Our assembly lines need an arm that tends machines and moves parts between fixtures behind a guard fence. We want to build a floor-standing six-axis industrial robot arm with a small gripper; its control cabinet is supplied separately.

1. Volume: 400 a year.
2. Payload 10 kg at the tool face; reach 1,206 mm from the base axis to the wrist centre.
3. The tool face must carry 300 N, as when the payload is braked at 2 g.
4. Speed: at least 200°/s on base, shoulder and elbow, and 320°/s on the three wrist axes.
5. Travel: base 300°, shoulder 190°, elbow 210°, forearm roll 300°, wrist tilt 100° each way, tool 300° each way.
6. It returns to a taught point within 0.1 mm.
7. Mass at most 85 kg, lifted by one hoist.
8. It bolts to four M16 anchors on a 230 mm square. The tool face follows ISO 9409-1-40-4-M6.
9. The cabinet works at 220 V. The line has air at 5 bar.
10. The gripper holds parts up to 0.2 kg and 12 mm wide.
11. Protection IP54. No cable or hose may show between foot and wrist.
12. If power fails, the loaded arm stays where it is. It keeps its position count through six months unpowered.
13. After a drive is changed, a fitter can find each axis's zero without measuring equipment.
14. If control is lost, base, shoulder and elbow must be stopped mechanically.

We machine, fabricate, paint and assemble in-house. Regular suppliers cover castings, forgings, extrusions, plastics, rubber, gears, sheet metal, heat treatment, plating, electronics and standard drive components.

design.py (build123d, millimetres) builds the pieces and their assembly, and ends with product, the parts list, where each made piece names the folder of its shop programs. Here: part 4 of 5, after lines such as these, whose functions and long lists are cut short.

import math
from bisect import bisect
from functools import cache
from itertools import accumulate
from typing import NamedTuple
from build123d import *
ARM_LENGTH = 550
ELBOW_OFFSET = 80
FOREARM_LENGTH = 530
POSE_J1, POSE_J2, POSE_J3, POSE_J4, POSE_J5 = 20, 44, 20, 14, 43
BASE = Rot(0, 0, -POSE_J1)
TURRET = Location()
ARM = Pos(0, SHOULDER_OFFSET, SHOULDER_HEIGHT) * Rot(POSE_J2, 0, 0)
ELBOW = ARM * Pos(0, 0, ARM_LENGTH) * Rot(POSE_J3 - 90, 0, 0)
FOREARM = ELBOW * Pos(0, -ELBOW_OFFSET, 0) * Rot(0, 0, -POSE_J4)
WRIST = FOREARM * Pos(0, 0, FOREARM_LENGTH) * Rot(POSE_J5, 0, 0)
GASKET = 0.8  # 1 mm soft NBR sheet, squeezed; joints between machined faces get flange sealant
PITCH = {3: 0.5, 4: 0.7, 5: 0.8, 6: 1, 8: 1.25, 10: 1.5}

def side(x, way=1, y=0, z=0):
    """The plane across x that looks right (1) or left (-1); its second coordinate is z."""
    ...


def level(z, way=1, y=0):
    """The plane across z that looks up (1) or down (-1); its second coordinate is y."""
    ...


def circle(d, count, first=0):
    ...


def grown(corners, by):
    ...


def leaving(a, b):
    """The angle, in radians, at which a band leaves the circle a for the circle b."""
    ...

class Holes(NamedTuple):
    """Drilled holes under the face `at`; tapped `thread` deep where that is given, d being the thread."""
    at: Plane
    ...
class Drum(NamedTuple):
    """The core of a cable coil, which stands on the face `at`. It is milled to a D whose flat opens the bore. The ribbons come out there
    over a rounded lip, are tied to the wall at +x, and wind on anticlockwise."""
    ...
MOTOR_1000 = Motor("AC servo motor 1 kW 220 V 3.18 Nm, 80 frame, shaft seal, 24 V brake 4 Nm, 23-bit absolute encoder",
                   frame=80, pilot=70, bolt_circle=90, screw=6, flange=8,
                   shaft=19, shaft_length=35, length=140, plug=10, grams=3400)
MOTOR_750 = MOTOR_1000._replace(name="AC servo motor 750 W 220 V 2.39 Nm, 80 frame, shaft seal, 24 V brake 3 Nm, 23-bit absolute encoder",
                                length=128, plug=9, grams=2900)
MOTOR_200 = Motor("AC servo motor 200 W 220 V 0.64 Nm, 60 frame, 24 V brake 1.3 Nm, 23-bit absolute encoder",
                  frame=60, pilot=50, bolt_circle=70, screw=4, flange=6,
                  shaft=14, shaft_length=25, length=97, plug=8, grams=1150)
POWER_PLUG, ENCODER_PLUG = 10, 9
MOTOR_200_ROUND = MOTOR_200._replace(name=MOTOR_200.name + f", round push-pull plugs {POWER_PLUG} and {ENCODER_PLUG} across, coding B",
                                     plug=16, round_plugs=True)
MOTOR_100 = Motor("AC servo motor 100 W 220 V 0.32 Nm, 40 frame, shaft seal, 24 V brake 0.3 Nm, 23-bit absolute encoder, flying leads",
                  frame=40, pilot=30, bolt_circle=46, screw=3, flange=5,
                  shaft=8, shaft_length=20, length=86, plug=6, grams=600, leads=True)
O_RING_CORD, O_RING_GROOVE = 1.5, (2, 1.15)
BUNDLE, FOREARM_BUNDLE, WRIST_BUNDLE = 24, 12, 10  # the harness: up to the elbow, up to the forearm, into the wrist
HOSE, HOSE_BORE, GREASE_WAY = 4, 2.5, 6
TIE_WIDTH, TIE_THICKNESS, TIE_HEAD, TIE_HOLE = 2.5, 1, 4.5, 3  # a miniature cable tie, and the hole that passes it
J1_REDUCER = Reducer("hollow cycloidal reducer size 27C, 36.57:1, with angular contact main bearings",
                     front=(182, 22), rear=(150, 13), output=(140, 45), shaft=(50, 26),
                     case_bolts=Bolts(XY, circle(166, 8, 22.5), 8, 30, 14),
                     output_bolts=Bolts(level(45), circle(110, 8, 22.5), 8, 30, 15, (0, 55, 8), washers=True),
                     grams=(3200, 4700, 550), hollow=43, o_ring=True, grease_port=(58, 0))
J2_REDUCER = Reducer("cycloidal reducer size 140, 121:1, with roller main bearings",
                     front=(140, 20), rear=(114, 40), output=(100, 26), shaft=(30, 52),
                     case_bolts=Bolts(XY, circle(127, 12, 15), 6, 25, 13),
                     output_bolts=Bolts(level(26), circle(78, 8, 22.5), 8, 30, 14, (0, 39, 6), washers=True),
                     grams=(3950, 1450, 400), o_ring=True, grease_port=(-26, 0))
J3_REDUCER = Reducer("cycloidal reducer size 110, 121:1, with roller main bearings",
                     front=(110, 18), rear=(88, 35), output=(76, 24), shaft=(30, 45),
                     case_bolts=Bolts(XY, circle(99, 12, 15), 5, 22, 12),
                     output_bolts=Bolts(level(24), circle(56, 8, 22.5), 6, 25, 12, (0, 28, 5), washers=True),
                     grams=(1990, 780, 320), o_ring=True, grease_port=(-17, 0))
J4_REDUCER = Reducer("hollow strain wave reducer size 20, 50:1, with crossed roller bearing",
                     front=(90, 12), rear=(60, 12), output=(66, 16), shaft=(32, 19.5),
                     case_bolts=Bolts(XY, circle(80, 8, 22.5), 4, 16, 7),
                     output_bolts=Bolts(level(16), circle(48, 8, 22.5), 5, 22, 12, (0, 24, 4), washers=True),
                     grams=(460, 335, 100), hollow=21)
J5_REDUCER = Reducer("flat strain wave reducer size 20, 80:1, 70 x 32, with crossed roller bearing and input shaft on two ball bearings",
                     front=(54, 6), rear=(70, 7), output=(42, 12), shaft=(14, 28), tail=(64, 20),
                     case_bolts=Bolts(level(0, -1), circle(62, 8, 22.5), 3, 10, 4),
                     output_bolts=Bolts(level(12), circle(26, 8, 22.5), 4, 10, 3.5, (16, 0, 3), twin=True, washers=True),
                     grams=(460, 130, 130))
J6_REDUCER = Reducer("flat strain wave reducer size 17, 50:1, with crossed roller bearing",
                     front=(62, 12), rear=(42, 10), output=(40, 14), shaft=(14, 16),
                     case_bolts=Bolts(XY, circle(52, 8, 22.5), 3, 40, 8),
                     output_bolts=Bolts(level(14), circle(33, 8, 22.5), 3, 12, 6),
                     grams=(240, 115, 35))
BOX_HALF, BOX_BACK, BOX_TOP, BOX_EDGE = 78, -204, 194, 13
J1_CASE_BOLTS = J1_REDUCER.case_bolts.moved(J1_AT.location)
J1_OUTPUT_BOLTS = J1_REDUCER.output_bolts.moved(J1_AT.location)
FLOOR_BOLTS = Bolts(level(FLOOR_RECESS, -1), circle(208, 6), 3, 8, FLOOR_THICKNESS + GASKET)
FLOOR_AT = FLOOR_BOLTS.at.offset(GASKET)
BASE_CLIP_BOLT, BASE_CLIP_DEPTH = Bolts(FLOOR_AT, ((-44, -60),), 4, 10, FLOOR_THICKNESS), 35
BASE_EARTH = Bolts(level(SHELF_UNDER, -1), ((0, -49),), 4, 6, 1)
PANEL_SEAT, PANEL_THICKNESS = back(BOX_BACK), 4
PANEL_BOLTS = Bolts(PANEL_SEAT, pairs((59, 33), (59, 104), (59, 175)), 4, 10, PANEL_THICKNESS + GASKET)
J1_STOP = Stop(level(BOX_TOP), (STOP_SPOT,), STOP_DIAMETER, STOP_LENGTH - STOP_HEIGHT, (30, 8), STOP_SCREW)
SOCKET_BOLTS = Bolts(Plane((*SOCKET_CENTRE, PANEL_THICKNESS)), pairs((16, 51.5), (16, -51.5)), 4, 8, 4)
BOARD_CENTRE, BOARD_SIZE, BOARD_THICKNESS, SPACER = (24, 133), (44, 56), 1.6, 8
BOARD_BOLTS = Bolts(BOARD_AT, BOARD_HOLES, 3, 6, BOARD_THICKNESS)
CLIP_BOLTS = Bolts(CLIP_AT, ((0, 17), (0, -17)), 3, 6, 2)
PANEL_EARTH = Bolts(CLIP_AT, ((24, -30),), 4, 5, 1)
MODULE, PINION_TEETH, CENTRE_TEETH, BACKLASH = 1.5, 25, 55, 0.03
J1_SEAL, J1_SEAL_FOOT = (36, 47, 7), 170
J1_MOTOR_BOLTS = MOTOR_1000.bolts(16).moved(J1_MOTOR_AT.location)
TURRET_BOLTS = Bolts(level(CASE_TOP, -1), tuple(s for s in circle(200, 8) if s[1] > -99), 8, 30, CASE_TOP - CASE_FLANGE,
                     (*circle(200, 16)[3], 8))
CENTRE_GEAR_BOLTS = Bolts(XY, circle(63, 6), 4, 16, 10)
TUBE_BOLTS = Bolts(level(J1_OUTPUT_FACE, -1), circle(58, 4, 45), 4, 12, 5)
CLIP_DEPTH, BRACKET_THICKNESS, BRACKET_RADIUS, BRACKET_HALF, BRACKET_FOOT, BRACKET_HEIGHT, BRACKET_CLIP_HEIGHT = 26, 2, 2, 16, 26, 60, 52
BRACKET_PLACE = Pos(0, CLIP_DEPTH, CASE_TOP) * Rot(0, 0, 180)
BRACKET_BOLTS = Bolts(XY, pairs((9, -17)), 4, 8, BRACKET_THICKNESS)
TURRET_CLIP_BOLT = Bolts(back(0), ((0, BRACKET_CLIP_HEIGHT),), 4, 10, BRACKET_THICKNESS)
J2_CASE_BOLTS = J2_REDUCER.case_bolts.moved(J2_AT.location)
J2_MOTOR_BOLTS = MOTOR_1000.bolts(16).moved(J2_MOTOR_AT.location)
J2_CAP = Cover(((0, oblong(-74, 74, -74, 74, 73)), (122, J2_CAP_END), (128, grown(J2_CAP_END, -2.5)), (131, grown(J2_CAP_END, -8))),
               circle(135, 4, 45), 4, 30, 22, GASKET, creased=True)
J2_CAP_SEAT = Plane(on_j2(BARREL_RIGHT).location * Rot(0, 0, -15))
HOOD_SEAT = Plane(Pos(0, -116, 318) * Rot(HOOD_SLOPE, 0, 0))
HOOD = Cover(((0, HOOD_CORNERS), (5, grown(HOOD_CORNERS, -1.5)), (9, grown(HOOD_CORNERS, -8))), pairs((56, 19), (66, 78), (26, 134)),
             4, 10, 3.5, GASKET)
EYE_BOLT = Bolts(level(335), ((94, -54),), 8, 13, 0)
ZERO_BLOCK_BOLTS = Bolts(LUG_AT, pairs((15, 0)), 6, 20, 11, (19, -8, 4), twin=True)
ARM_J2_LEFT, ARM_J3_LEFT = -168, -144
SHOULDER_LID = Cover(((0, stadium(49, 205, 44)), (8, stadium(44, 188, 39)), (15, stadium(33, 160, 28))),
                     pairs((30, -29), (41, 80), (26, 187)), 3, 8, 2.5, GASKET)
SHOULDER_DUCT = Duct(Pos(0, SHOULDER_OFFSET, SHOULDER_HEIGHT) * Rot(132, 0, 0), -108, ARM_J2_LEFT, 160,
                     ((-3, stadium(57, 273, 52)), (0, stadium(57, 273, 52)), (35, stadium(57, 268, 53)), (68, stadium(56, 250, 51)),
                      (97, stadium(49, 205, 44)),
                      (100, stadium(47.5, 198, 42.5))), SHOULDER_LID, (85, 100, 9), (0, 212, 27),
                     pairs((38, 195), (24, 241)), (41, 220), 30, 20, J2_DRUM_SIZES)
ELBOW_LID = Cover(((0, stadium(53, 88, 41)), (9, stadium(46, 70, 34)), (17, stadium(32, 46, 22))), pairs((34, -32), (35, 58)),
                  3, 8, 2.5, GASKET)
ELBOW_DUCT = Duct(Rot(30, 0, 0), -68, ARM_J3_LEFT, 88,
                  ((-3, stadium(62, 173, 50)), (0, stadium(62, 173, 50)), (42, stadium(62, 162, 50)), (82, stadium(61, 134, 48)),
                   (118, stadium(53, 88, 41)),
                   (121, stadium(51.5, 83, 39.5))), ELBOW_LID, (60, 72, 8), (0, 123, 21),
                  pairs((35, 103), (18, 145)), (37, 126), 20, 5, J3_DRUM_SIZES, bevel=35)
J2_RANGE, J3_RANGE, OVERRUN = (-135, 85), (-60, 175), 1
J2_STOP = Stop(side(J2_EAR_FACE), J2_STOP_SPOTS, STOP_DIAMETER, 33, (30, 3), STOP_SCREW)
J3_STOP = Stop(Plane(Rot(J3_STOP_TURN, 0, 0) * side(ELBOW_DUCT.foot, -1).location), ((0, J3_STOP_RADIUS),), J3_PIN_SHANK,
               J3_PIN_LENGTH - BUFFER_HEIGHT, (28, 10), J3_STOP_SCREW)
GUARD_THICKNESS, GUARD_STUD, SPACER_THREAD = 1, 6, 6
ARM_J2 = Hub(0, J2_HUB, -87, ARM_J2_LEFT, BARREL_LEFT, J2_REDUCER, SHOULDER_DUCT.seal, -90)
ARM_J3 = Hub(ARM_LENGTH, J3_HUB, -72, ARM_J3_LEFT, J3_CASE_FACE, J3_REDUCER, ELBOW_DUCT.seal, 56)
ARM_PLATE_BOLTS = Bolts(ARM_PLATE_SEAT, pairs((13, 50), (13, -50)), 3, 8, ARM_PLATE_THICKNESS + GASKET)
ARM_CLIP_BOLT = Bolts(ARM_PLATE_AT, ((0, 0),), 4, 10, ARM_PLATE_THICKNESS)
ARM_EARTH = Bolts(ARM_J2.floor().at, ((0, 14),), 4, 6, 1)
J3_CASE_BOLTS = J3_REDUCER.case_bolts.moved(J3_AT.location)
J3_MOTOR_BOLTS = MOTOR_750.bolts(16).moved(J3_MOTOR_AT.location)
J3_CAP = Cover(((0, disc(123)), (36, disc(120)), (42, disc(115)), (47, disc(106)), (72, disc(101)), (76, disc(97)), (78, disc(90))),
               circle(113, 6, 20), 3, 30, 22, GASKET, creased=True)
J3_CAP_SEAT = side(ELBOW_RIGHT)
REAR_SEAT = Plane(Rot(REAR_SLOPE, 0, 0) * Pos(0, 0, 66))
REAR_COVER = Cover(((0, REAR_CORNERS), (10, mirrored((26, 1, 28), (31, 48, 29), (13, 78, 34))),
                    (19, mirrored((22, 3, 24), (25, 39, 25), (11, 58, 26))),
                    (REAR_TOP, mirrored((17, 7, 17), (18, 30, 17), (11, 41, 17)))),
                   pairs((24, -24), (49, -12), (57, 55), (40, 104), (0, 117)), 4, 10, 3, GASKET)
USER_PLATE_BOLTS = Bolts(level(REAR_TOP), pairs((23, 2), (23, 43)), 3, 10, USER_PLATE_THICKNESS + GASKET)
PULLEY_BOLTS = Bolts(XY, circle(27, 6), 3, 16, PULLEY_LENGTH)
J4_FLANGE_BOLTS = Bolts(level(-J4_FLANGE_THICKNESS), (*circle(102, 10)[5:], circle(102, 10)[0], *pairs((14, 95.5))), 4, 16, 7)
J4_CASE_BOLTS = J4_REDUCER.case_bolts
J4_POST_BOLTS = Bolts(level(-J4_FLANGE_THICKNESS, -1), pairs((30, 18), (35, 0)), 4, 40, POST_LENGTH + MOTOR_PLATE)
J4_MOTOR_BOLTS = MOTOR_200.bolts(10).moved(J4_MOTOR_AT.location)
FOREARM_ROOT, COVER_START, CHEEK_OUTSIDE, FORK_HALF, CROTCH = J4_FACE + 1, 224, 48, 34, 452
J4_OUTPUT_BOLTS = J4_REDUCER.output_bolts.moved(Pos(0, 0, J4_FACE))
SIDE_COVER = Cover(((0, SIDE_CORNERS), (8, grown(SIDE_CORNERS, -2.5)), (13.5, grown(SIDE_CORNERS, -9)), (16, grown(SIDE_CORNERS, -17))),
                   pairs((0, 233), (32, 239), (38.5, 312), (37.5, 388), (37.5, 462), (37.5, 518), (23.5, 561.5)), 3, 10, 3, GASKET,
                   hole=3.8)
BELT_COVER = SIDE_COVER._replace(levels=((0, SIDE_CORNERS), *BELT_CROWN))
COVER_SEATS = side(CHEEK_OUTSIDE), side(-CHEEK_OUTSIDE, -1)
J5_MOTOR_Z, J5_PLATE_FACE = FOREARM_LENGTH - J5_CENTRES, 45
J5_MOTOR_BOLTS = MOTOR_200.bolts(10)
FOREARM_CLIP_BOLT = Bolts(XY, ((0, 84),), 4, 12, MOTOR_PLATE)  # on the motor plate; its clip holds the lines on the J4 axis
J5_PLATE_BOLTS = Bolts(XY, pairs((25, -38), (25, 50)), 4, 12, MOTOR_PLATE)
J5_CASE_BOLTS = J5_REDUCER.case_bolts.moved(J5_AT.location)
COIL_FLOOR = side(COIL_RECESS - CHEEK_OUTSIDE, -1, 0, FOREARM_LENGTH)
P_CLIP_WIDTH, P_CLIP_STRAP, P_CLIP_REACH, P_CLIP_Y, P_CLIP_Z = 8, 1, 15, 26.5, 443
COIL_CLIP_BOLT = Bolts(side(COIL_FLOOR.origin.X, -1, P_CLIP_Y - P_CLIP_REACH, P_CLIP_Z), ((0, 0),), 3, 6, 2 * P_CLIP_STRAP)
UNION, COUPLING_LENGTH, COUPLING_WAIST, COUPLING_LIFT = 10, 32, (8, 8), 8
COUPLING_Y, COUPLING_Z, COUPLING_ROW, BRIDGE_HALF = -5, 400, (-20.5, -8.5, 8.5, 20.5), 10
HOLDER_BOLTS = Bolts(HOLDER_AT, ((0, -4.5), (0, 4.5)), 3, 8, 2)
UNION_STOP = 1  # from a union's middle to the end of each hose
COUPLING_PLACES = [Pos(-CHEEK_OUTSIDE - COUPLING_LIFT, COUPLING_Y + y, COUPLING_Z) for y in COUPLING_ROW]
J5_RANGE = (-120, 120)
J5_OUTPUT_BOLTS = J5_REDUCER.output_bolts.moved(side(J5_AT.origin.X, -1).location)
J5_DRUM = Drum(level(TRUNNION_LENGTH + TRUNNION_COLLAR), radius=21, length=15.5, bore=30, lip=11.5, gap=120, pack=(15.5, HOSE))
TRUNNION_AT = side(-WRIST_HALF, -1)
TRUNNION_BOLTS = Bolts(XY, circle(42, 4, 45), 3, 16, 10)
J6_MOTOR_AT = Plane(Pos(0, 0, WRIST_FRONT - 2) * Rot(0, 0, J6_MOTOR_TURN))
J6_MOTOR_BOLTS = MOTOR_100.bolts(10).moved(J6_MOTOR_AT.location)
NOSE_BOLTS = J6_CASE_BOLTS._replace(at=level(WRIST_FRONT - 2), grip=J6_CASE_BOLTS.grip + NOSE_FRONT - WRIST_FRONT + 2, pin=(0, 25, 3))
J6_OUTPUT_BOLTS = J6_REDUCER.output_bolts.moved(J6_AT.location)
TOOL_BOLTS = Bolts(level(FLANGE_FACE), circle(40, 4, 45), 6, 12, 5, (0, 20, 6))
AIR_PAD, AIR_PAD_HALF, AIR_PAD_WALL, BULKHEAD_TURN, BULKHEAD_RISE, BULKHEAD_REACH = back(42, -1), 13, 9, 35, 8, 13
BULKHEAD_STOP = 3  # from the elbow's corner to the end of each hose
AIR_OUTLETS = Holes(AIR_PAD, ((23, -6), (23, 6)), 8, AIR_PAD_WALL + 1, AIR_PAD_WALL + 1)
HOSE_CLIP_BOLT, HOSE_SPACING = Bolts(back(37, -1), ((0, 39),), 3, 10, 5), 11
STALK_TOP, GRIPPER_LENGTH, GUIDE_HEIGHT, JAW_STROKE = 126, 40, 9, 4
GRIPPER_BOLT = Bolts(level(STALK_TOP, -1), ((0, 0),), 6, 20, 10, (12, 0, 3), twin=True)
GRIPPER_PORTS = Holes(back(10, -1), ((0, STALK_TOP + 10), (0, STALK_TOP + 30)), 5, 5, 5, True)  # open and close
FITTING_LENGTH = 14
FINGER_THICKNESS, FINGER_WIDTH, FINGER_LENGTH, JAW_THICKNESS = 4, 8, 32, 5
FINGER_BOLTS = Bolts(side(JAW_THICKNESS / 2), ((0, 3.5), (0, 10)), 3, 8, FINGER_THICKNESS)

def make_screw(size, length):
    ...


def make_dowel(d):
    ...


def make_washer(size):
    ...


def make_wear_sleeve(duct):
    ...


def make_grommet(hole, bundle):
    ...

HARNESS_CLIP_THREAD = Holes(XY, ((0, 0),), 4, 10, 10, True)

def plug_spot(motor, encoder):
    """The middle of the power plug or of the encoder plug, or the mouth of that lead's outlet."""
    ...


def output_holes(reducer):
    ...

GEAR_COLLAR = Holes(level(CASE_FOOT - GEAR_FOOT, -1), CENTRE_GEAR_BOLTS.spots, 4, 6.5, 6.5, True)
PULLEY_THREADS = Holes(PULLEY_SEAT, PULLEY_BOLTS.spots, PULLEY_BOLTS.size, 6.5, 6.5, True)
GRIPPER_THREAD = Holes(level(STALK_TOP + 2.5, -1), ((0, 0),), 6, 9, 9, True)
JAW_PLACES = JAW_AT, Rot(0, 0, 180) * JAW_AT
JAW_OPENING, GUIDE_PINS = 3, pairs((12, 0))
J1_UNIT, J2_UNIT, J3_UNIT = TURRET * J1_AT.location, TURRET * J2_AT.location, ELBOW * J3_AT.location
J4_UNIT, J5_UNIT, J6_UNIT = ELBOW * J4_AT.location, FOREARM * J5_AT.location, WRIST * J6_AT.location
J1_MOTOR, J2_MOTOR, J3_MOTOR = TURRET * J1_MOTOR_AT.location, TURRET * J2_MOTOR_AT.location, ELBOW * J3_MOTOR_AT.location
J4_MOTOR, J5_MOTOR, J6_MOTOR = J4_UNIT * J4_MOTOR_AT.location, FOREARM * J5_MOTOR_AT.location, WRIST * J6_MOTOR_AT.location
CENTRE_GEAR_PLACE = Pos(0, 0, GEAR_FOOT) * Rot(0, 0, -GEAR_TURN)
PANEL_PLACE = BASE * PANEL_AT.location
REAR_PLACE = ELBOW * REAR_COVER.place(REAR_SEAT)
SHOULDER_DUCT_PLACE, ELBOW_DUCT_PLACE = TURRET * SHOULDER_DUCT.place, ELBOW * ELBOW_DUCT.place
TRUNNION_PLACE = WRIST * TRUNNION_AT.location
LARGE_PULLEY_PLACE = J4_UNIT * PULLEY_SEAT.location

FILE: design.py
J2_DRUM, J3_DRUM = SHOULDER_DUCT.drum(), ELBOW_DUCT.drum()
J2_DRUM_PLACE, J3_DRUM_PLACE = SHOULDER_DUCT_PLACE * J2_DRUM.at.location, ELBOW_DUCT_PLACE * J3_DRUM.at.location
J5_DRUM_PLACE = TRUNNION_PLACE * J5_DRUM.at.location
BULKHEAD_PLACES = [WRIST * AIR_PAD.location * Pos(x, y) * Rot(0, 0, 180 - BULKHEAD_TURN) for x, y in AIR_OUTLETS.spots]
HOSE_CLIP_PLACE = WRIST * HOSE_CLIP_BOLT.feet()[0]
FITTING_PLACES = [WRIST * GRIPPER_PORTS.at.location * Pos(x, y) for x, y in GRIPPER_PORTS.spots]
EARTH_LUG_PLACES = [frame * bolts.at.location * Pos(*bolts.spots[0]) * Rot(0, 0, turn)
                    for frame, bolts, turn in ((PANEL_PLACE, PANEL_EARTH, 0), (BASE, BASE_EARTH, -90), (ARM, ARM_EARTH, 90))]
SINK = Pos(0, 0, (GASKET - 1) / 2)  # a gasket is drawn unsqueezed
O_RING_LIFT = Pos(0, 0, O_RING_GROOVE[1] / 2)

# Class 12.9 with a locking patch, which also seals those in through holes; the earth screws clamp their lugs on bare faces.
# The output screws of J1 to J5 have captive hardened washers, and are tightened to 160 MPa under them at most
# (M8 22 kN, M6 12 kN, M5 8 kN, M4 6 kN). Friction alone then carries 94 N m at J5, whose peak is 51; two dowels keep its zero.
# name: the body that carries them, the frame that they are drawn in, the pattern
SCREWS = {
    "Floor screw": ("base", BASE, FLOOR_BOLTS),
    "Panel screw": ("base", BASE, PANEL_BOLTS),
    "Socket screw": ("base", PANEL_PLACE, SOCKET_BOLTS),
    "Board screw": ("base", PANEL_PLACE, BOARD_BOLTS),
    "Clip screw": ("base", PANEL_PLACE, CLIP_BOLTS),
    "Panel earth screw": ("base", PANEL_PLACE, PANEL_EARTH),
    "Base earth screw": ("base", BASE, BASE_EARTH),
    "Base clip screw": ("base", BASE, BASE_CLIP_BOLT),
    "Stop screw": ("base", BASE, J1_STOP.bolts()),
    "Tube screw": ("base", BASE, TUBE_BOLTS),
    "J1 output screw": ("base", BASE, J1_OUTPUT_BOLTS),
    "J1 case screw": ("turret", TURRET, J1_CASE_BOLTS),
    "Centre gear screw": ("j1 input", CENTRE_GEAR_PLACE, CENTRE_GEAR_BOLTS),
    "J1 motor screw": ("turret", TURRET, J1_MOTOR_BOLTS),
    "Bracket screw": ("turret", BRACKET_PLACE, BRACKET_BOLTS),
    "Turret clip screw": ("turret", BRACKET_PLACE, TURRET_CLIP_BOLT),
    "Turret screw": ("turret", TURRET, TURRET_BOLTS),
    "Hood screw": ("turret", TURRET, HOOD.bolts(HOOD_SEAT)),
    "Zero block screw": ("turret", TURRET, ZERO_BLOCK_BOLTS),
    "J2 case screw": ("turret", TURRET, J2_CASE_BOLTS),
    "J2 motor screw": ("turret", TURRET, J2_MOTOR_BOLTS),
    "J2 cap screw": ("turret", TURRET, J2_CAP.bolts(J2_CAP_SEAT)),
    "Shoulder duct screw": ("turret", SHOULDER_DUCT_PLACE, SHOULDER_DUCT.bolts()),
    "Shoulder lid screw": ("turret", SHOULDER_DUCT_PLACE, SHOULDER_LID.bolts(SHOULDER_DUCT.lid_seat())),
    "J2 output screw": ("arm", ARM, ARM_J2.bolts()),
    "J3 output screw": ("arm", ARM, ARM_J3.bolts()),
    "J2 buffer screw": ("arm", ARM, J2_STOP.bolts()),
    "Arm plate screw": ("arm", ARM, ARM_PLATE_BOLTS),
    "Arm clip screw": ("arm", ARM, ARM_CLIP_BOLT),
    "Arm earth screw": ("arm", ARM, ARM_EARTH),
    "J2 guard screw": ("arm", ARM, ARM_J2.guard_bolt()),
    "J3 guard screw": ("arm", ARM, ARM_J3.guard_bolt()),
    "J3 buffer screw": ("elbow", ELBOW, J3_STOP.bolts()),
    "J3 case screw": ("elbow", ELBOW, J3_CASE_BOLTS),
    "J3 motor screw": ("elbow", ELBOW, J3_MOTOR_BOLTS),
    "J3 cap screw": ("elbow", ELBOW, J3_CAP.bolts(J3_CAP_SEAT)),
    "Elbow duct screw": ("elbow", ELBOW_DUCT_PLACE, ELBOW_DUCT.bolts()),
    "Elbow lid screw": ("elbow", ELBOW_DUCT_PLACE, ELBOW_LID.bolts(ELBOW_DUCT.lid_seat())),
    "Rear cover screw": ("elbow", ELBOW, REAR_COVER.bolts(REAR_SEAT)),
    "User plate screw": ("elbow", REAR_PLACE, USER_PLATE_BOLTS),
    "J4 flange screw": ("elbow", J4_UNIT, J4_FLANGE_BOLTS),
    "J4 case screw": ("elbow", J4_UNIT, J4_CASE_BOLTS),
    "Post screw": ("elbow", J4_UNIT, J4_POST_BOLTS),
    "J4 motor screw": ("elbow", J4_UNIT, J4_MOTOR_BOLTS),
    "Pulley screw": ("j4 input", LARGE_PULLEY_PLACE, PULLEY_BOLTS),
    "J4 output screw": ("forearm", FOREARM, J4_OUTPUT_BOLTS),
    "J5 motor screw": ("forearm", J5_MOTOR, J5_MOTOR_BOLTS),
    "J5 plate screw": ("forearm", J5_MOTOR, J5_PLATE_BOLTS),
    "Forearm clip screw": ("forearm", J5_MOTOR, FOREARM_CLIP_BOLT),
    "Holder screw": ("forearm", FOREARM, HOLDER_BOLTS),
    "Coil clip screw": ("forearm", FOREARM, COIL_CLIP_BOLT),
    "J5 case screw": ("forearm", FOREARM, J5_CASE_BOLTS),
    "Right cover screw": ("forearm", FOREARM, BELT_COVER.bolts(COVER_SEATS[0])),
    "Left cover screw": ("forearm", FOREARM, SIDE_COVER.bolts(COVER_SEATS[1])),
    "J5 output screw": ("wrist", WRIST, J5_OUTPUT_BOLTS),
    "Trunnion screw": ("wrist", TRUNNION_PLACE, TRUNNION_BOLTS),
    "J6 motor screw": ("wrist", WRIST, J6_MOTOR_BOLTS),
    "Nose screw": ("wrist", WRIST, NOSE_BOLTS),
    "Hose clip screw": ("wrist", WRIST, HOSE_CLIP_BOLT),
    "J6 output screw": ("flange", WRIST, J6_OUTPUT_BOLTS),
    "Tool screw": ("flange", WRIST, TOOL_BOLTS),
    "Gripper screw": ("flange", WRIST, GRIPPER_BOLT),
    "Right finger screw": ("right jaw", WRIST * JAW_PLACES[0], FINGER_BOLTS),
    "Left finger screw": ("left jaw", WRIST * JAW_PLACES[1], FINGER_BOLTS),
}
# name: the screws that it stands among, the copy that it is pressed into
DOWELS = {"J1 dowel": ("J1 output screw", "J1 reducer output-1"), "Turret dowel": ("Turret screw", "Turret-1"),
          "J2 dowel": ("J2 output screw", "Lower arm-1"), "J3 dowel": ("J3 output screw", "Lower arm-1"),
          "J4 dowel": ("J4 output screw", "Forearm-1"), "J5 dowel": ("J5 output screw", "Wrist body-1"),
          "Tool dowel": ("Tool screw", "Tool flange-1"), "Zero block dowel": ("Zero block screw", "Turret-1"),
          "Shoulder duct dowel": ("Shoulder duct screw", "Turret-1"), "Elbow duct dowel": ("Elbow duct screw", "Elbow housing-1"),
          "Nose dowel": ("Nose screw", "Wrist body-1"), "Gripper dowel": ("Gripper screw", "Gripper body-1")}
WASHERS = {name.replace("screw", "washer"): name for name, (_, _, bolts) in SCREWS.items() if bolts.washers}
# name of its pieces: the motor, and for each copy its axis, the body that carries it and its place
MOTORS = {"Main motor": (MOTOR_1000, [("j1", "turret", J1_MOTOR), ("j2", "turret", J2_MOTOR)]),
          "J3 motor": (MOTOR_750, [("j3", "elbow", J3_MOTOR)]),
          "J4 motor": (MOTOR_200, [("j4", "elbow", J4_MOTOR)]), "J5 motor": (MOTOR_200_ROUND, [("j5", "forearm", J5_MOTOR)]),
          "J6 motor": (MOTOR_100, [("j6", "wrist", J6_MOTOR)])}
REDUCERS = {"J1": J1_REDUCER, "J2": J2_REDUCER, "J3": J3_REDUCER, "J4": J4_REDUCER, "J5": J5_REDUCER, "J6": J6_REDUCER}


def screws(name):
    _, frame, bolts = SCREWS[name]
    return [frame * place * make_screw(bolts.size, bolts.length) for place in bolts.places()]


def washers(name):
    _, frame, bolts = SCREWS[WASHERS[name]]
    return [frame * place * make_washer(bolts.size) for place in bolts.seat_places()]


def dowels(name, make=make_dowel):
    _, frame, bolts = SCREWS[DOWELS[name][0]]
    return [frame * place * make(bolts.pin[2]) for place in bolts.pin_places()]


def motors(name, make):
    motor, places = MOTORS[name]
    piece = make(motor)
    return [place * piece for _, _, place in places]


def each(piece, places):
    return [place * piece for place in places]


def lid_place(frame, duct):
    return frame * duct.lid.place(duct.lid_seat())


def duct_grommet(frame, duct):
    return frame * side(duct.foot - 0.1, -1, *duct.port[:2]).location * make_grommet(2 * duct.port[2], BUNDLE)


def wear_sleeve(frame, duct):
    return frame * side(duct.hub - 1).location * make_wear_sleeve(duct)


def seal_place(hub):
    return ARM * hub.seats()[1].at.offset(-hub.seal[2]).location


# ================================================================ the product
def spot(frame, *point):
    return list((frame * Pos(*point)).position)


def way(frame, *direction):
    return list((frame * Pos(*direction)).position - frame.position)


def copies(name, count=1):
    return [f"{name}-{k + 1}" for k in range(count)]


def one(*names):
    return [name if name[-2] == "-" else f"{name}-1" for name in names]


def screw_copies(name):
    return copies(name, len(SCREWS[name][2].spots))


def washer_copies(name):
    return copies(name, len(SCREWS[WASHERS[name]][2].spots))


def dowel_copies(name):
    return copies(name, len(SCREWS[DOWELS[name][0]][2].pin_spots()))


def motor_copies(axis):
    """Stator, brake, encoder and rotor of that axis."""
    return next([f"{name} {part}-{k + 1}" for part in ("stator", "brake", "encoder", "rotor")]
                for name, (_, places) in MOTORS.items() for k, place in enumerate(places) if place[0] == axis)


WHITE, GREY, BLACK, WHITE_PLASTIC = "#e4e3df paint", "#5d5f61 paint", "#242426 paint", "#e6e8ee plastic"
CAST, BAR = "aluminium A356", "aluminium 6061-T6"
MADE = {
    "Base": (CAST, BLACK), "Turret": (CAST, GREY), "Lower arm": (CAST, GREY), "Elbow housing": (CAST, WHITE), "Forearm": (CAST, WHITE),
    "Wrist body": (CAST, WHITE),
    "Shoulder duct": (CAST, WHITE), "Elbow duct": (CAST, WHITE),
    "Hood": ("PC-ABS", "#5d5f61 plastic"), "J2 cap": ("PC-ABS", WHITE_PLASTIC), "J3 cap": ("PC-ABS", WHITE_PLASTIC),
    "Shoulder lid": ("PC-ABS", WHITE_PLASTIC),
    "Elbow lid": ("PC-ABS", WHITE_PLASTIC), "Rear cover": ("PC-ABS", WHITE_PLASTIC), "Side cover": ("PC-ABS", "#e4e3df plastic"),
    "Belt cover": ("PC-ABS", "#e4e3df plastic"),
    "Gear case": (BAR, "aluminium"), "J4 flange": (BAR, WHITE), "Nose": (BAR, BLACK), "Post": (BAR, "aluminium"), "Zero block": (BAR, GREY),
    "Small pulley": (BAR, "aluminium"), "Large pulley": (BAR, "aluminium"), "Gripper stalk": (BAR, "aluminium"),
    "J5 pulley": (BAR, "aluminium"), "Finger": ("aluminium 7075-T6", "aluminium"),
    "Pinion": ("case-hardening steel 16MnCr5", "steel"), "Centre gear": ("case-hardening steel 16MnCr5", "steel"),
    "Cable tube": ("steel C45", "blackened steel"),
    "Trunnion": ("steel C45", "blackened steel"), "Tool flange": ("steel C45", "nickel"),
    "Stop pin": ("structural steel S355", "zinc steel"), "J3 stop pin": ("structural steel S355", "zinc steel"),
    "Harness bracket": ("mild steel S235", "zinc steel"), "J4 sleeve": ("acetal (POM)", "white plastic"),
    "Connector panel": ("mild steel S235", BLACK), "Floor plate": ("mild steel S235", "zinc steel"),
    "J4 motor plate": ("mild steel S235", "zinc steel"),
    "J5 motor plate": ("mild steel S235", "zinc steel"), "Arm plate": ("aluminium 5052-H32", GREY),
    "User plate": ("aluminium 5052-H32", WHITE),
    "J2 coil guard": ("acetal (POM)", "white plastic"), "J3 coil guard": ("acetal (POM)", "white plastic"),
    "Panel gasket": ("rubber NBR", "black rubber"), "Hood gasket": ("rubber NBR", "dark grey rubber"),
    "Rear gasket": ("rubber NBR", "white rubber"),
    "Side gasket": ("rubber NBR", "white rubber"), "Floor gasket": ("rubber NBR", "black rubber"),
    "J2 gasket": ("rubber NBR", "white rubber"),
    "J3 gasket": ("rubber NBR", "white rubber"), "Shoulder gasket": ("rubber NBR", "white rubber"),
    "Elbow gasket": ("rubber NBR", "white rubber"),
    "Arm gasket": ("rubber NBR", "dark grey rubber"), "User gasket": ("rubber NBR", "white rubber"),
    "Battery board": ("FR4", "green plastic"),
}


def bought(name, material, finish, grams, threads=()):
    return {"bought": name, "material": material, "finish": finish, "grams": round(grams),
            **({"threads": list(threads)} if threads else {})}


def stud(d, length):
    return {"male": True, "d": d, "pitch": PITCH[d], "from": [0, 0, 0], "to": [0, 0, -length]}


def lip_seal(sizes, grams):
    return bought("lip seal {} x {} x {} NBR".format(*sizes), "rubber NBR", "black rubber", grams)


def hard_sleeve(duct, grams):
    return bought(f"shaft wear sleeve {duct.spigot()} x {duct.seal[0]} x {duct.seal[2]}, hardened and plunge-ground", "stainless steel 420",
                  "steel", grams)


def grommet(hole, bundle, grams):
    return bought(f"split cable grommet {hole} x {bundle}", "rubber EPDM", "black rubber", grams)


def clip(bundle, depth, grams):
    return bought(f"stand-off cable clip {bundle} x {depth} with M4 insert", "PA6", "black plastic", grams, HARNESS_CLIP_THREAD.threads())


def hex_spacer(height, stud_length):
    return bought(f"hexagon spacer M3 x {height}, male and female", "brass", "brass", 2,
                  [stud(3, stud_length), *Holes(level(height), ((0, 0),), 3, SPACER_THREAD, SPACER_THREAD).threads()])


GRIPPER = "air cylinder with parallel gripper jaws, 16 bore, 14 stroke, 45 N at 5 bar"
PIECES = {name: {"folder": name.lower().replace(" ", "_"), "material": material, "finish": finish}
          for name, (material, finish) in MADE.items()}
PIECES |= {name: {"bought": f"ISO4762 M{bolts.size}x{bolts.length}", "finish": "zinc steel" if name == "Tool screw" else "blackened steel"}
           for name, (_, _, bolts) in SCREWS.items()}
PIECES |= {name: {"bought": "ISO2338 {0}x{1}".format(d := SCREWS[among][2].pin[2], 2 * d)} for name, (among, _) in DOWELS.items()}

PIECES["J2 dowel"] = bought("diamond locating pin with shoulder, head 5.97 x 7, shank 4 p6 x 6", "steel", "steel", 2)
PIECES |= {name: {"bought": f"ISO7089 M{SCREWS[under][2].size}", "finish": "blackened steel"} for name, under in WASHERS.items()}
PIECES |= {f"{name} {part}": bought(motor.name, "steel", finish, motor.grams * share) for name, (motor, _) in MOTORS.items()
           for part, finish, share in (("stator", "black paint", 0.56), ("rotor", "steel", 0.2), ("brake", "dark grey paint", 0.19),
                                       ("encoder", "#b02a20 plastic", 0.05))}
for joint, unit in REDUCERS.items():
    PIECES[f"{joint} reducer case"] = bought(unit.name, "steel", "blackened steel", unit.grams[0])
    PIECES[f"{joint} reducer output"] = bought(unit.name, "steel", "steel", unit.grams[1], [t for holes in output_holes(unit)
            for t in holes.threads()])
    PIECES[f"{joint} reducer input"] = bought(unit.name, "steel", "steel", unit.grams[2],
                                              {"J1": GEAR_COLLAR.threads(), "J4": PULLEY_THREADS.threads()}.get(joint, ()))
    if unit.o_ring:
        PIECES[f"{joint} O-ring"] = {"bought": f"ORING {unit.rear[0]}x{O_RING_CORD}"}
PIECES |= {
    "Motor O-ring": {"bought": f"ORING {MOTOR_1000.pilot}x{O_RING_CORD}"},
    "Tube O-ring": {"bought": f"ORING {J1_REDUCER.hollow}x{O_RING_CORD}"},
    "V-ring": bought("V-ring seal VL-220 NBR", "rubber NBR", "black rubber", 30),
    "J1 seal": lip_seal(J1_SEAL, 9), "J2 seal": lip_seal(ARM_J2.seal, 30), "J3 seal": lip_seal(ARM_J3.seal, 16),
    "J2 wear sleeve": hard_sleeve(SHOULDER_DUCT, 18), "J3 wear sleeve": hard_sleeve(ELBOW_DUCT, 11),
    "Pinion set screw": {"bought": "ISO4026 M4x5"}, "Small pulley set screw": {"bought": "ISO4026 M4x6"},
    "Stop sleeve": bought("polyurethane buffer sleeve 20 x 32 x 26, 90 Shore A", "TPU", "#6b6c6a rubber", 15),
    "Buffer": bought("polyurethane buffer sleeve 20 x 26 x 16, 90 Shore A", "TPU", "black rubber", 4),
    "Tube bush": bought("flanged polymer bush 27 x 30 x 20", "acetal (POM)", "white plastic", 5),
    "User plate nut": {"bought": "ISO10511 M3"},
    "Grease plug": {"bought": "ISO4026 M8x8"}, "Hub plug": {"bought": "ISO4026 M8x8", "finish": "blackened steel"},  # set with thread sealant
    "Eye bolt": bought("DIN 580 M8 lifting eye bolt", "steel", "zinc steel", 60, [stud(EYE_BOLT.size, EYE_BOLT.length)]),
    "J4 belt": bought("toothed belt HTD 225-5M-9", "rubber CR", "black rubber", 8),
    "J5 belt": bought("toothed belt HTD 450-5M-6", "rubber CR", "black rubber", 11),
    "J5 bearing outer": bought("sealed ball bearing 6810-2RS, 50 x 65 x 7", "steel", "steel", 29),
    "J5 bearing inner": bought("sealed ball bearing 6810-2RS, 50 x 65 x 7", "steel", "steel", 23),
    "Blanking plug": bought("rubber blanking plug 60", "rubber NBR", "light grey rubber", 20),
    "Shoulder grommet": grommet(2 * SHOULDER_DUCT.port[2], BUNDLE, 22),
    "Elbow grommet": grommet(2 * ELBOW_DUCT.port[2], BUNDLE, 12),
    **{f"{joint} coil tie": bought(f"cable tie {TIE_WIDTH} x 100", "PA6", "black plastic", 1) for joint in ("J2", "J3", "J5")},
    "Coil clip": bought(f"P-clip for {WRIST_BUNDLE} mm cable, M3", "PA6", "black plastic", 1),
    "Base clip": clip(BUNDLE, BASE_CLIP_DEPTH, 6), "Turret clip": clip(BUNDLE, CLIP_DEPTH, 5), "Arm clip": clip(BUNDLE, CLIP_DEPTH, 5),
    "Forearm clip": clip(FOREARM_BUNDLE, J5_PLATE_FACE, 6),
    "Lead connector": bought(f"push-pull in-line power connector, coding A, 6 contacts 250 V 3 A, sockets on the harness, {POWER_PLUG} across",
                             "PA6", "orange plastic", 5),
    "Encoder connector": bought(f"shielded push-pull in-line signal connector, coding A, 8 contacts 30 V, pins on the harness, "
                                f"{ENCODER_PLUG} across", "PA6", "green plastic", 4),
    "Hose union": bought("push-in union for 4 mm hose", "PBT-GF30", "light grey plastic", 3),
    "Coupling holder": bought("four-way snap holder for 8 mm tube", "PA6", "black plastic", 3),
    "Bulkhead elbow": bought("push-in swivel bulkhead elbow M8 with seal ring, for 4 mm hose on both sides", "brass", "nickel", 8,
                             [stud(AIR_OUTLETS.d, AIR_PAD_WALL)]),
    "Hose clip": bought("twin saddle clip for 4 mm hose", "PA6", "white plastic", 1),
    "Harness socket": bought("heavy-duty connector, size 16 B bulkhead housing with gasket and keyed modules: "
                             "20 contacts 500 V 16 A, 42 signal contacts, 3 air contacts", "aluminium", "light grey paint", 330),
    "Board spacer": hex_spacer(SPACER, PANEL_THICKNESS),
    "J2 guard spacer": hex_spacer(ARM_J2.guard_height(), GUARD_STUD), "J3 guard spacer": hex_spacer(ARM_J3.guard_height(), GUARD_STUD),
    "Cell": bought("primary lithium cell ER14505 3.6 V 2.4 Ah with PTC protection, leads and plug", "steel", "blue plastic", 19),
    "Cell clip": bought("twin cell clip, AA size", "PA6", "black plastic", 7),
    "Earth lug": bought("ring terminal M4, 2.5 mm2", "copper", "tin", 1),
    "Gripper body": bought(GRIPPER, "aluminium", "aluminium", 72, GRIPPER_THREAD.threads() + GRIPPER_PORTS.threads()),
    "Air fitting": bought("push-in fitting M5 with seal ring, for 4 mm hose", "brass", "nickel", 3, [stud(GRIPPER_PORTS.d, 3.5)]),
    "Gripper guide": bought(GRIPPER, "steel", "blackened steel", 35),
    "Gripper jaw": bought(GRIPPER, "steel", "blackened steel", 6, FINGER_BOLTS.tapped(JAW_THICKNESS).threads()),
}

COUPLINGS = one("Lead connector", "Hose union-1", "Hose union-2", "Encoder connector")
SMALL_PULLEYS = one("Small pulley", "J5 pulley-1", "J5 pulley-2")
BODIES = {
    "base": one("Base"),
    "turret": one("Turret", "Gear case", "J1 reducer case", "J1 O-ring", "J1 seal", "Hood", "Hood gasket", "Harness bracket", "Turret clip",
                  "Zero block", "J2 reducer case", "J2 O-ring", "J2 wear sleeve", "J2 coil tie",
                  "J2 gasket", "J2 cap", "Shoulder duct", "Shoulder gasket", "Shoulder lid", "Shoulder grommet", "V-ring")
    + copies("Eye bolt", 3) + copies("Grease plug", 4)[1:] + copies("Motor O-ring", 2),
    "arm": one("Lower arm", "Arm gasket", "Arm plate", "Arm clip", "Hub plug", "Earth lug-3", "J2 reducer output", "J3 reducer output",
               "J2 seal", "J3 seal", "Grease plug-5", "Stop pin-2", "Stop pin-3",
               "J2 guard spacer", "J2 coil guard", "J3 guard spacer", "J3 coil guard") + copies("Buffer", 2),
    "elbow": one("Elbow housing", "J3 reducer case", "J3 O-ring", "Motor O-ring-3", "J3 gasket", "J3 cap", "Elbow duct", "Elbow gasket",
                 "Elbow lid", "Rear gasket", "Rear cover", "User gasket", "User plate", "J4 flange", "J3 wear sleeve", "Buffer-3",
                 "J4 reducer case", "J4 motor plate", "J4 belt", "Elbow grommet", "Grease plug-6", "J3 stop pin", "J3 coil tie")
    + copies("User plate nut", 4) + copies("Post", 4),
    "forearm": one("Forearm", "J4 reducer output", "J4 sleeve", "Blanking plug", "Forearm clip", "J5 motor plate", "J5 belt",
                   "J5 reducer case", "J5 bearing outer", "Coupling holder", "Coil clip", "Side cover", "Belt cover")
    + copies("Side gasket", 2) + COUPLINGS,
    "wrist": one("Wrist body", "J5 reducer output", "J5 bearing inner", "Trunnion", "J5 coil tie", "Nose", "J6 reducer case", "Hose clip")
    + copies("Bulkhead elbow", 2),
    "flange": one("Tool flange", "J6 reducer output", "Gripper stalk", "Gripper body", "Gripper guide") + copies("Air fitting", 2),
    "right jaw": one("Gripper jaw-1", "Finger-1"),
    "left jaw": one("Gripper jaw-2", "Finger-2"),
    "j1 input": one("J1 reducer input", "Centre gear"),
    "j4 input": one("J4 reducer input", "Large pulley"),
    "j5 input": one("J5 reducer input", "J5 pulley-2", "Small pulley set screw-3"),
    "j1 rotor": one("Pinion", "Pinion set screw"),
    "j2 rotor": one("J2 reducer input"),
    "j3 rotor": one("J3 reducer input"),
    "j4 rotor": one("Small pulley-1", "Small pulley set screw-1"),
    "j5 rotor": one("J5 pulley-1", "Small pulley set screw-2"),
    "j6 rotor": one("J6 reducer input"),
}
for name, (carrier, _, _) in SCREWS.items():
    BODIES[carrier] += screw_copies(name)
for name, (among, _) in DOWELS.items():
    BODIES[SCREWS[among][0]] += dowel_copies(name)
for name, under in WASHERS.items():
    BODIES[SCREWS[under][0]] += washer_copies(name)
MOTOR_PLACES = {axis: (motor, carrier, place) for motor, places in MOTORS.values() for axis, carrier, place in places}
for axis, (_, carrier, _) in MOTOR_PLACES.items():
    BODIES[carrier] += motor_copies(axis)[:3]
    BODIES[f"{axis} rotor"] += motor_copies(axis)[3:]

JOINS = [[copy, into, "press"] for name, (_, into) in DOWELS.items() for copy in dowel_copies(name)] + [
    ["J1 seal-1", "Gear case-1", "press"], ["J2 seal-1", "Lower arm-1", "press"], ["J3 seal-1", "Lower arm-1", "press"],
    ["Blanking plug-1", "Forearm-1", "press"],
    ["J5 bearing outer-1", "Forearm-1", "press"], ["J5 bearing inner-1", "Trunnion-1", "glue"], ["V-ring-1", "Turret-1", "press"],
    ["Cell-1", "Cell clip-1", "clamp"], ["Cell-2", "Cell clip-1", "clamp"],
    ["Shoulder grommet-1", "Shoulder duct-1", "press"], ["Elbow grommet-1", "Elbow duct-1", "press"],
    ["J2 coil tie-1", "Shoulder duct-1", "tie"], ["J3 coil tie-1", "Elbow duct-1", "tie"], ["J5 coil tie-1", "Trunnion-1", "tie"],
    ["Stop sleeve-1", "Stop pin-1", "press"],
    ["Buffer-1", "Stop pin-2", "press"], ["Buffer-2", "Stop pin-3", "press"], ["Buffer-3", "J3 stop pin-1", "press"],
    ["J2 wear sleeve-1", "Shoulder duct-1", "press"], ["J3 wear sleeve-1", "Elbow duct-1", "press"],
    *([bush, "Cable tube-1", "press"] for bush in copies("Tube bush", 2)),
    *([coupling, "Coupling holder-1", "snap"] for coupling in COUPLINGS),
    # Retaining compound takes the play out of the keys of the wrist's drives.
    ["Small pulley-1", "J4 motor rotor-1", "glue"], ["J5 pulley-1", "J5 motor rotor-1", "glue"],
    ["J5 pulley-2", "J5 reducer input-1", "glue"], ["J6 reducer input-1", "J6 motor rotor-1", "glue"],
    ["Gripper guide-1", "Gripper body-1", "press"]]  # the gripper's maker pins and screws its guide on


def hinge(name, on, moves, frame, axis=(0, 0, 1), limits=None, pose=0):
    return {"name": name, "type": "hinge", "on": on, "moves": moves, "at": spot(frame, 0, 0, 0), "axis": way(frame, *axis),
            **({"range": [end - pose for end in limits]} if limits else {})}


# The ranges are the controller's. J1 meets its buffer 0.8 degrees beyond each end, J2 and J3 meet theirs about 1 degree beyond.
JOINTS = [
    hinge("j1", "base", "turret", J1_UNIT, (0, 0, -1), (-170, 170), POSE_J1),
    hinge("j2", "turret", "arm", J2_UNIT, (0, 0, -1), J2_RANGE, POSE_J2),
    hinge("j3", "arm", "elbow", J3_UNIT, (0, 0, -1), J3_RANGE, POSE_J3),
    hinge("j4", "elbow", "forearm", J4_UNIT, (0, 0, -1), (-170, 170), POSE_J4),
    hinge("j5", "forearm", "wrist", J5_UNIT, (0, 0, -1), J5_RANGE, POSE_J5),
    hinge("j6", "wrist", "flange", J6_UNIT, (0, 0, -1), (-360, 360)),
    hinge("j1 input", "turret", "j1 input", J1_UNIT, (0, 0, -1)),
    hinge("j4 input", "elbow", "j4 input", J4_UNIT, (0, 0, -1)),
    hinge("j5 input", "forearm", "j5 input", J5_UNIT, (0, 0, -1)),
    *(hinge(f"{axis} rotor", carrier, f"{axis} rotor", place, (0, 0, 1 if axis == "j5" else -1))
      for axis, (_, carrier, place) in MOTOR_PLACES.items()),
    *({"name": jaw, "type": "slide", "on": "flange", "moves": jaw, "at": spot(WRIST * place, 0, 0, -4), "axis": way(WRIST * place, 1, 0, 0),
       "range": [-JAW_STROKE, JAW_OPENING]}
      for jaw, place in zip(("right jaw", "left jaw"), JAW_PLACES)),
]


def reduction(follows, joint, ratio):
    return {"follows": follows, "drive": joint.lower(), "ratio": ratio, "between": one(f"{joint} reducer input", f"{joint} reducer output"),
            "unit": True}


COUPLES = [
    reduction("j1 input", "J1", -36.57), reduction("j2 rotor", "J2", 121), reduction("j3 rotor", "J3", -121),
    reduction("j4 input", "J4", -50), reduction("j5 input", "J5", -80), reduction("j6 rotor", "J6", -50),
    {"follows": "j1 rotor", "drive": "j1 input", "ratio": -CENTRE_TEETH / PINION_TEETH, "between": one("Pinion", "Centre gear")},
    {"follows": "j4 rotor", "drive": "j4 input", "between": one("Small pulley-1", "Large pulley"), "belt": "J4 belt-1"},
    {"follows": "j5 rotor", "drive": "j5 input", "between": one("J5 pulley-1", "J5 pulley-2"), "belt": "J5 belt-1"},
]
# Rated and peak N m at the joint, the lesser of what the motor gives through its gearing and what the reducer bears; degrees a second
RATINGS = {"j1": (200, 600, 297), "j2": (300, 650, 223), "j3": (122, 280, 223), "j4": (27, 73, 480), "j5": (24, 51, 360),
           "j6": (11, 23, 705)}
DRIVES = [{"joint": axis, "by": motor_copies(axis)[::3], "rated": rated, "peak": peak, "speed": speed, "brake": True}
          for axis, (rated, peak, speed) in RATINGS.items()]
DRIVES += [{"joint": jaw, "by": one("Gripper guide", f"Gripper jaw-{k + 1}"), "rated": 45, "peak": 45, "speed": 40}
           for k, jaw in enumerate(("right jaw", "left jaw"))]

# ================================================================ harness
# Each motor line is a skein of loose, fine-stranded ETFE cores in a braided sleeve, made for 360 degrees of twist a metre
# and for flexing on a radius of 4 diameters. From clamp to clamp, J1 and J4 have half a metre for their 170 degrees.
# J2, J3 and J5 twist nothing: there the lines lie side by side in flat, greased PTFE sleeves, as ribbons that only bend, in a coil.
POWER_CABLE = {"j1": 6, "j2": 6, "j3": 6, "j4": 5, "j5": 4, "j6": 4}
ENCODER_CABLE = {"j1": 4.5, "j2": 4.5, "j3": 4.5, "j4": 4.5, "j5": 3.5, "j6": 3.5}
LEAD, EARTH_LEAD, BEND, COLOURS = 1.2, 3, 3.3, ("orange rubber", "green rubber")
BASE_RUN, BASE_CLIP_X = FLOOR_AT.origin.Z + BASE_CLIP_DEPTH, BASE_CLIP_BOLT.spots[0][0] * FLOOR_AT.x_dir.X
SOCKET_BACK, COVER_RUN = BOX_BACK - GASKET - PANEL_THICKNESS + 20, -CHEEK_OUTSIDE - COUPLING_LIFT
WRIST_RING, INNER, OUTER = 2.9, 4, 9  # the rings of the bundles
LEAD_TURN, HOSE_TURN = 7, 10  # the corners behind the trunnion: z of the J6 motor's leads and y of the hoses, in the wrist


def on(carrier, frame, *points):
    return [(carrier, (frame * Pos(*point)).position) for point in points]


def wound(carrier, frame, wheel, start, sweep, z0, z1):
    """Points with their headings, anticlockwise round a circle (x, y, r) from the height z0 to z1; the angles are in radians."""
    (x, y, r), count = wheel, math.ceil(sweep / math.radians(40))
    places = [frame * Pos(x, y, z0 + (z1 - z0) * k / count) * Rot(0, 0, math.degrees(start + sweep * k / count)) for k in range(count + 1)]
    return [(carrier, Vector(spot(place, r, 0, 0)), Vector(way(place, 0, r * sweep, z1 - z0)).normalized()) for place in places]


def backward(points):
    return [(carrier, point, *(-h for h in heading)) for carrier, point, *heading in points[::-1]]


class Ribbon(NamedTuple):
    """Lines side by side on a drum."""
    lines: tuple  # the lane and the diameter of each, from the drum's end toward its foot
    rise: float  # of their middles above the drum
    hook: float  # a line at the drum's end follows the lip into the bore for so many degrees,
    fan: float  # and the others for so many less each millimetre

    def track(self, lane):
        """A line's diameter, and its middle from the drum's end."""
        return next((d, edge - d / 2) for (its, d), edge in zip(self.lines, accumulate(d for _, d in self.lines)) if its == lane)


class Coil(NamedTuple):
    """A clock spring with a rolling loop. The ribbons run off the drum into a U that lies along the link, come back round the outside
    of the drum, and leave along the link's wall. What the drum pays out, the U takes up: it rolls away by half of it."""
    drum: Drum
    spool: tuple  # the body that carries the drum, and the drum's place
    room: tuple  # the other body, and a frame at the drum's foot whose -y runs along that link
    unwound: float  # degrees from the end of the range at which the drum is full
    loop: tuple  # x, y and inner radius of the U at that end
    ring: float  # inner radius of the outer turn
    tail: tuple  # x and y of the inner face where it leaves
    lean: tuple  # how far the ends of the U, of the outer turn and of the tail stand over toward the drum's end

    def line(self, ribbon, lane, source):
        """From a corner in the drum's bore, which the line reaches from `source`, to a corner on the link's wall."""
        (d, track), r = ribbon.track(lane), self.drum.radius + ribbon.rise
        z, hook, (x, y, bend) = self.drum.length - track, math.radians(ribbon.hook - ribbon.fan * track), self.loop
        lip, drum, loop, ring = grown((self.drum.lip_circle(), (0, 0, self.drum.radius), (x, y - r * math.radians(self.unwound) / 2, bend),
                                       (0, 0, self.ring)), ribbon.rise)
        tail = (self.tail[0] - ribbon.rise, self.tail[1], 0)
        tie = (self.room[1].inverse() * self.spool[1] * Pos(1, 0)).position
        turns = [math.atan2(tie.Y, tie.X), leaving(drum, loop), leaving(loop, ring), leaving(ring, tail)]
        heights = z, z, z + self.lean[0], z + self.lean[1]
        points = wound(*self.spool, lip, -hook, hook, z, z)[:-1]
        for k, (carrier, wheel) in enumerate(((self.spool[0], drum), (self.room[0], loop), (self.room[0], ring))):
            points += wound(carrier, self.room[1], wheel, turns[k], (turns[k + 1] - turns[k]) % math.tau, *heights[k:k + 2])
        carrier, first, heading = points[0]
        corner = first
        for _ in range(10):  # the corner backs off until its bend ends just before the lip
            corner = first - heading * (BEND * d * math.tan(math.radians(heading.get_angle(corner - source)) / 2) + 0.5)
        return [(carrier, corner), *points, *on(*self.room, (*tail[:2], z + self.lean[2]))]


# At J2 and J3 the bundle's inner ring is one ribbon, and its outer ring a second one, which slides on the first.
INNER_LINES = ((180, POWER_CABLE["j5"]), (240, HOSE), (120, HOSE), (300, ENCODER_CABLE["j6"]), (60, POWER_CABLE["j6"]),
               (0, ENCODER_CABLE["j5"]))
OUTER_LINES = ((216, ENCODER_CABLE["j3"]), (252, POWER_CABLE["j3"]), (288, ENCODER_CABLE["j4"]), (324, POWER_CABLE["j4"]))
INNER_RISE, OUTER_RISE = HOSE / 2, HOSE + POWER_CABLE["j3"] / 2
J2_RIBBONS = {INNER: Ribbon(INNER_LINES, INNER_RISE, 155, 4), OUTER: Ribbon((*OUTER_LINES, (0, EARTH_LEAD)), OUTER_RISE, 160, 4)}
J3_RIBBONS = {INNER: Ribbon(INNER_LINES[::-1], INNER_RISE, 165, 5.5), OUTER: Ribbon(OUTER_LINES[::-1], OUTER_RISE, 135, 3)}
J5_RIBBON = Ribbon(((1, POWER_CABLE["j6"]), (2, ENCODER_CABLE["j6"]), (3, HOSE), (0, HOSE)), INNER_RISE, 160, 4.5)
J2_COIL = Coil(J2_DRUM, ("turret", J2_DRUM_PLACE), ("arm", ARM * Rot(180, 0, 0) * side(SHOULDER_DUCT.spigot_end()).location),
               J2_RANGE[1] - POSE_J2, loop=(5, -16, 34), ring=44, tail=(-34, -125), lean=(0, 1, 14))
J3_COIL = Coil(J3_DRUM, ("elbow", J3_DRUM_PLACE), ("arm", ARM * side(ELBOW_DUCT.spigot_end(), 1, 0, ARM_LENGTH).location),
               POSE_J3 - J3_RANGE[0], loop=(4, -15, 24), ring=35, tail=(-25, -90), lean=(3, 6, 11))
J5_COIL = Coil(J5_DRUM, ("wrist", J5_DRUM_PLACE),
               ("forearm", FOREARM * Pos(0, 0, FOREARM_LENGTH) * TRUNNION_AT.location * J5_DRUM.at.location),
               J5_RANGE[1] - POSE_J5, loop=(2.5, -7, 24.5), ring=27, tail=(-27, -46), lean=(0, 0, -0.3))

# The bundle's middle line from the socket to J2's drum, through the arm's clip, and from J3's drum to the forearm. Its first bends let
# the panel come out far enough to change the cells. It crosses J1 and J4 on their axes; loops under the base's shelf and behind the
# J4 motor give them their length to twist in.
TRUNK = [*on("base", BASE, (-25, SOCKET_BACK, 104), (-25, -150, 104), (BASE_CLIP_X, -150, 104),
             (BASE_CLIP_X, -150, BASE_RUN), (BASE_CLIP_X, 72, BASE_RUN), (-62, 72, BASE_RUN), (-62, 0, BASE_RUN), (0, 0, BASE_RUN)),
         *on("turret", TURRET, (0, 0, 278), (-48, -8, 278), (-84, -37.5, 278)),
         *on("turret", SHOULDER_DUCT_PLACE, (-160, 0, 212), (-195, 0, 172), (-195, 0, 0), (ARM_J2_LEFT, 0, 0)),
         *on("arm", ARM, (-102, 7, 240), (-98, 0, 295), (-98, 0, 342), (-97, -6, 385)),
         *on("elbow", ELBOW_DUCT_PLACE, (ARM_J3_LEFT, 0, 8), (-170, 0, 8), (-170, 0, 50), (-170, 0, 82), (-130, 0, 123), (-44, 0, 123)),
         *on("elbow", ELBOW, (-40, -110, 106), (-40, -72, 10), (40, -72, 10), (36, -108, 90), (0, -ELBOW_OFFSET, 126)),
         *on("forearm", FOREARM, (0, 0, 290))]
AT_TUBE, AT_ELBOW, AT_FOREARM = 7, 23, 30  # the corners where cables leave it
AT_J2, AT_J3 = 14, 19  # the corners in whose stead the lines run round the coils
# The bundle is made up with a lay, like a rope, which brings its outer ring to the outside of each coil: degrees before these corners.
LAY = {12: 35, 13: 30, 15: 25, 16: 45, 17: 45, 18: 45, 20: 29, 21: 35, 22: 40, 23: 30}
# Beyond J5's coil the wrist's four lines are gathered in a braided sleeve and clipped. They lie still in a hairpin under the left cover,
# down one side of the J5 motor and up over its end, and part only before their couplings.
HAIRPIN_UP, HAIRPIN_FOOT, HAIRPIN_FAN = -14, 256, (300, 345)
P_CLIP_X = COIL_FLOOR.origin.X - P_CLIP_STRAP - WRIST_BUNDLE / 2
HAIRPIN = on("forearm", FOREARM, *((P_CLIP_X, P_CLIP_Y, P_CLIP_Z + end * P_CLIP_WIDTH) for end in (1, -1)),
             *((COVER_RUN, P_CLIP_Y, COUPLING_Z + end * BRIDGE_HALF) for end in (1, -1)), (COVER_RUN, P_CLIP_Y, HAIRPIN_FOOT),
             (COVER_RUN - 1, HAIRPIN_UP, HAIRPIN_FOOT), (COVER_RUN - 1, HAIRPIN_UP, HAIRPIN_FAN[0]))


def beside(middle, aside, lay=None):
    """The corners of a line that starts `aside` of a bundle's middle line, and keeps its place in the bundle."""
    headings = [(b - a).normalized() for (_, a), (_, b) in zip(middle, middle[1:])]
    corners = [(middle[0][0], middle[0][1] + aside)]
    for (carrier, corner), before, after in zip(middle[1:], headings, headings[1:] + headings[-1:]):
        mitre, aside = before + after, aside.rotate(Axis((0, 0, 0), before), (lay or {}).get(len(corners), 0))
        corners.append((carrier, corner + aside - before * (aside.dot(mitre) / before.dot(mitre))))
        aside -= mitre * (2 * aside.dot(mitre) / mitre.dot(mitre))
    return corners


def strand(last, radius, angle):
    """The corners of one cable in the bundle, and its way round the coils, up to the trunk's corner `last`."""
    corners = beside(TRUNK, Vector(0, 0, radius).rotate(Axis((0, 0, 0), TRUNK[1][1] - TRUNK[0][1]), angle), LAY)[:last + 1]
    if last >= AT_J3:
        corners[AT_J3:AT_J3 + 1] = backward(J3_COIL.line(J3_RIBBONS[radius], angle, corners[AT_J3 + 1][1]))
    if last >= AT_J2:
        corners[AT_J2:AT_J2 + 1] = J2_COIL.line(J2_RIBBONS[radius], angle, corners[AT_J2 - 1][1])
    return corners


def onward(last, angle, length):
    """An outer lane, which runs straight on for `length` beyond the trunk's corner `last`."""
    carrier, heading = TRUNK[last + 1][0], (TRUNK[last + 1][1] - TRUNK[last][1]).normalized()
    corners = strand(last, OUTER, angle)
    return corners + [(carrier, corners[-1][1] + heading * (length - heading.dot(corners[-1][1] - TRUNK[last][1])))]


def into_plug(axis, encoder, *approach):
    """The last corner and the end of a motor's cable: approach is how far it stands off the plug, and where it meets it."""
    motor, carrier, place = MOTOR_PLACES[axis]
    return on(carrier, place, *(plug_spot(motor, encoder) + Vector(step) for step in approach))


def cable(d, finish, corners):
    """Straights between the corners, and arcs of BEND diameters round them."""
    points = [(*corners[0], (corners[1][1] - corners[0][1]).normalized())]
    for (_, a, *_), (carrier, b, *heading), (_, c, *_) in zip(corners, corners[1:], corners[2:]):
        if heading:
            points.append((carrier, b, *heading))
            continue
        before, after = (b - a).normalized(), (c - b).normalized()
        half = math.radians(before.get_angle(after)) / 2
        reach = BEND * d * math.tan(half)
        middle = [(carrier, b + (after - before) * (reach / (2 + 2 * math.cos(half))), (before + after).normalized())]
        points += [(carrier, b - before * reach, before), *middle * (half > 0.5),
                   (carrier, b + after * reach, after)] if half > 0.12 else middle
    points.append((*corners[-1], (corners[-1][1] - corners[-2][1]).normalized()))
    return {"d": d, "finish": finish, "through": [[carrier, list(point), list(heading)] for carrier, point, heading in points]}


def wrist_line(d, finish, k, lane, turn, end, stop=COUPLING_LENGTH / 2):
    """The harness turns up beside the J5 motor at (x, z), and comes out above the bridge into coupling k.
    From there the wrist's line runs round the hairpin and J5's coil, and through the trunnion. lane is its place in each bundle."""
    place, half = FOREARM * COUPLING_PLACES[k], COUPLING_LENGTH / 2
    row, crest = COUPLING_PLACES[k].position.Y, half + 14
    flank, (x, low) = math.copysign(MOTOR_200.frame / 2 + 6, COUPLING_ROW[k]), turn
    hairpin = beside(HAIRPIN, Vector(way(FOREARM, *circle(2 * WRIST_RING, 4, 45)[lane[1]], 0)))[::-1]
    layer, inside = Plane(FOREARM).to_local_coords(hairpin[0][1]).X, on("wrist", WRIST, *end)
    return [cable(d, finish, strand(AT_FOREARM, INNER, lane[0])
                  + on("forearm", FOREARM, (x, flank, low), (x, flank, COUPLING_Z - BRIDGE_HALF), (x, row, COUPLING_Z + crest))
                  + on("forearm", place, (0, 0, crest), (0, 0, stop))),
            cable(d, finish, on("forearm", place, (0, 0, -stop), (0, 0, -half - 7)) + on("forearm", FOREARM, (layer, row, HAIRPIN_FAN[1]))
                  + hairpin + backward(J5_COIL.line(J5_RIBBON, lane[1], inside[0][1])) + inside)]


def j6_lead(encoder, lane):
    x, y, z = (J6_MOTOR_AT.location * Pos(plug_spot(MOTOR_100, encoder))).position
    return wrist_line((POWER_CABLE, ENCODER_CABLE)[encoder]["j6"], COLOURS[encoder], 3 if encoder else 0, lane, (-3, 298),
                      ((x, y, LEAD_TURN), (x, y, z)))

def hose(k, lane):
    """Up to the bulkhead; then along the wrist, and in a free loop, long enough for a turn of J6 each way, to the gripper."""
    hand, (x, z), top = (1, -1)[k], AIR_OUTLETS.spots[k], AIR_PAD.origin.Y
    inside = wrist_line(HOSE, "clear", k + 1, lane, (4, 298),
                        ((-x, HOSE_TURN, z), (-x, top + BULKHEAD_RISE - BULKHEAD_STOP, z)), UNION_STOP)
    mouth, run = BULKHEAD_PLACES[k] * Pos(BULKHEAD_REACH, 0, BULKHEAD_RISE), HOSE_CLIP_PLACE * Pos(-hand * HOSE_SPACING / 2, 0, HOSE / 2)
    outside = cable(HOSE, "clear", on("wrist", mouth, (BULKHEAD_STOP - BULKHEAD_REACH, 0, 0), (9, 0, 0))
                    + on("wrist", run, (0, -9, 0), (0, 39, 0)))
    loop = (("wrist", WRIST, (-30 - 8 * k, 64, 112 + 5 * k), (-0.76, 0.65, 0)),
            ("wrist", WRIST, (-60 - 6 * k, 104, 146 + 6 * k), (0.27, 0.27, 0.92)),
            ("flange", WRIST, (-26, 92, 174 + 8 * k), (0.83, -0.55, 0)), ("flange", FITTING_PLACES[k], (0, 0, FITTING_LENGTH), (0, 0, -1)))
    outside["through"] += [[carrier, spot(frame, *point), way(frame, *heading)] for carrier, frame, point, heading in loop]
    return [*inside, outside]
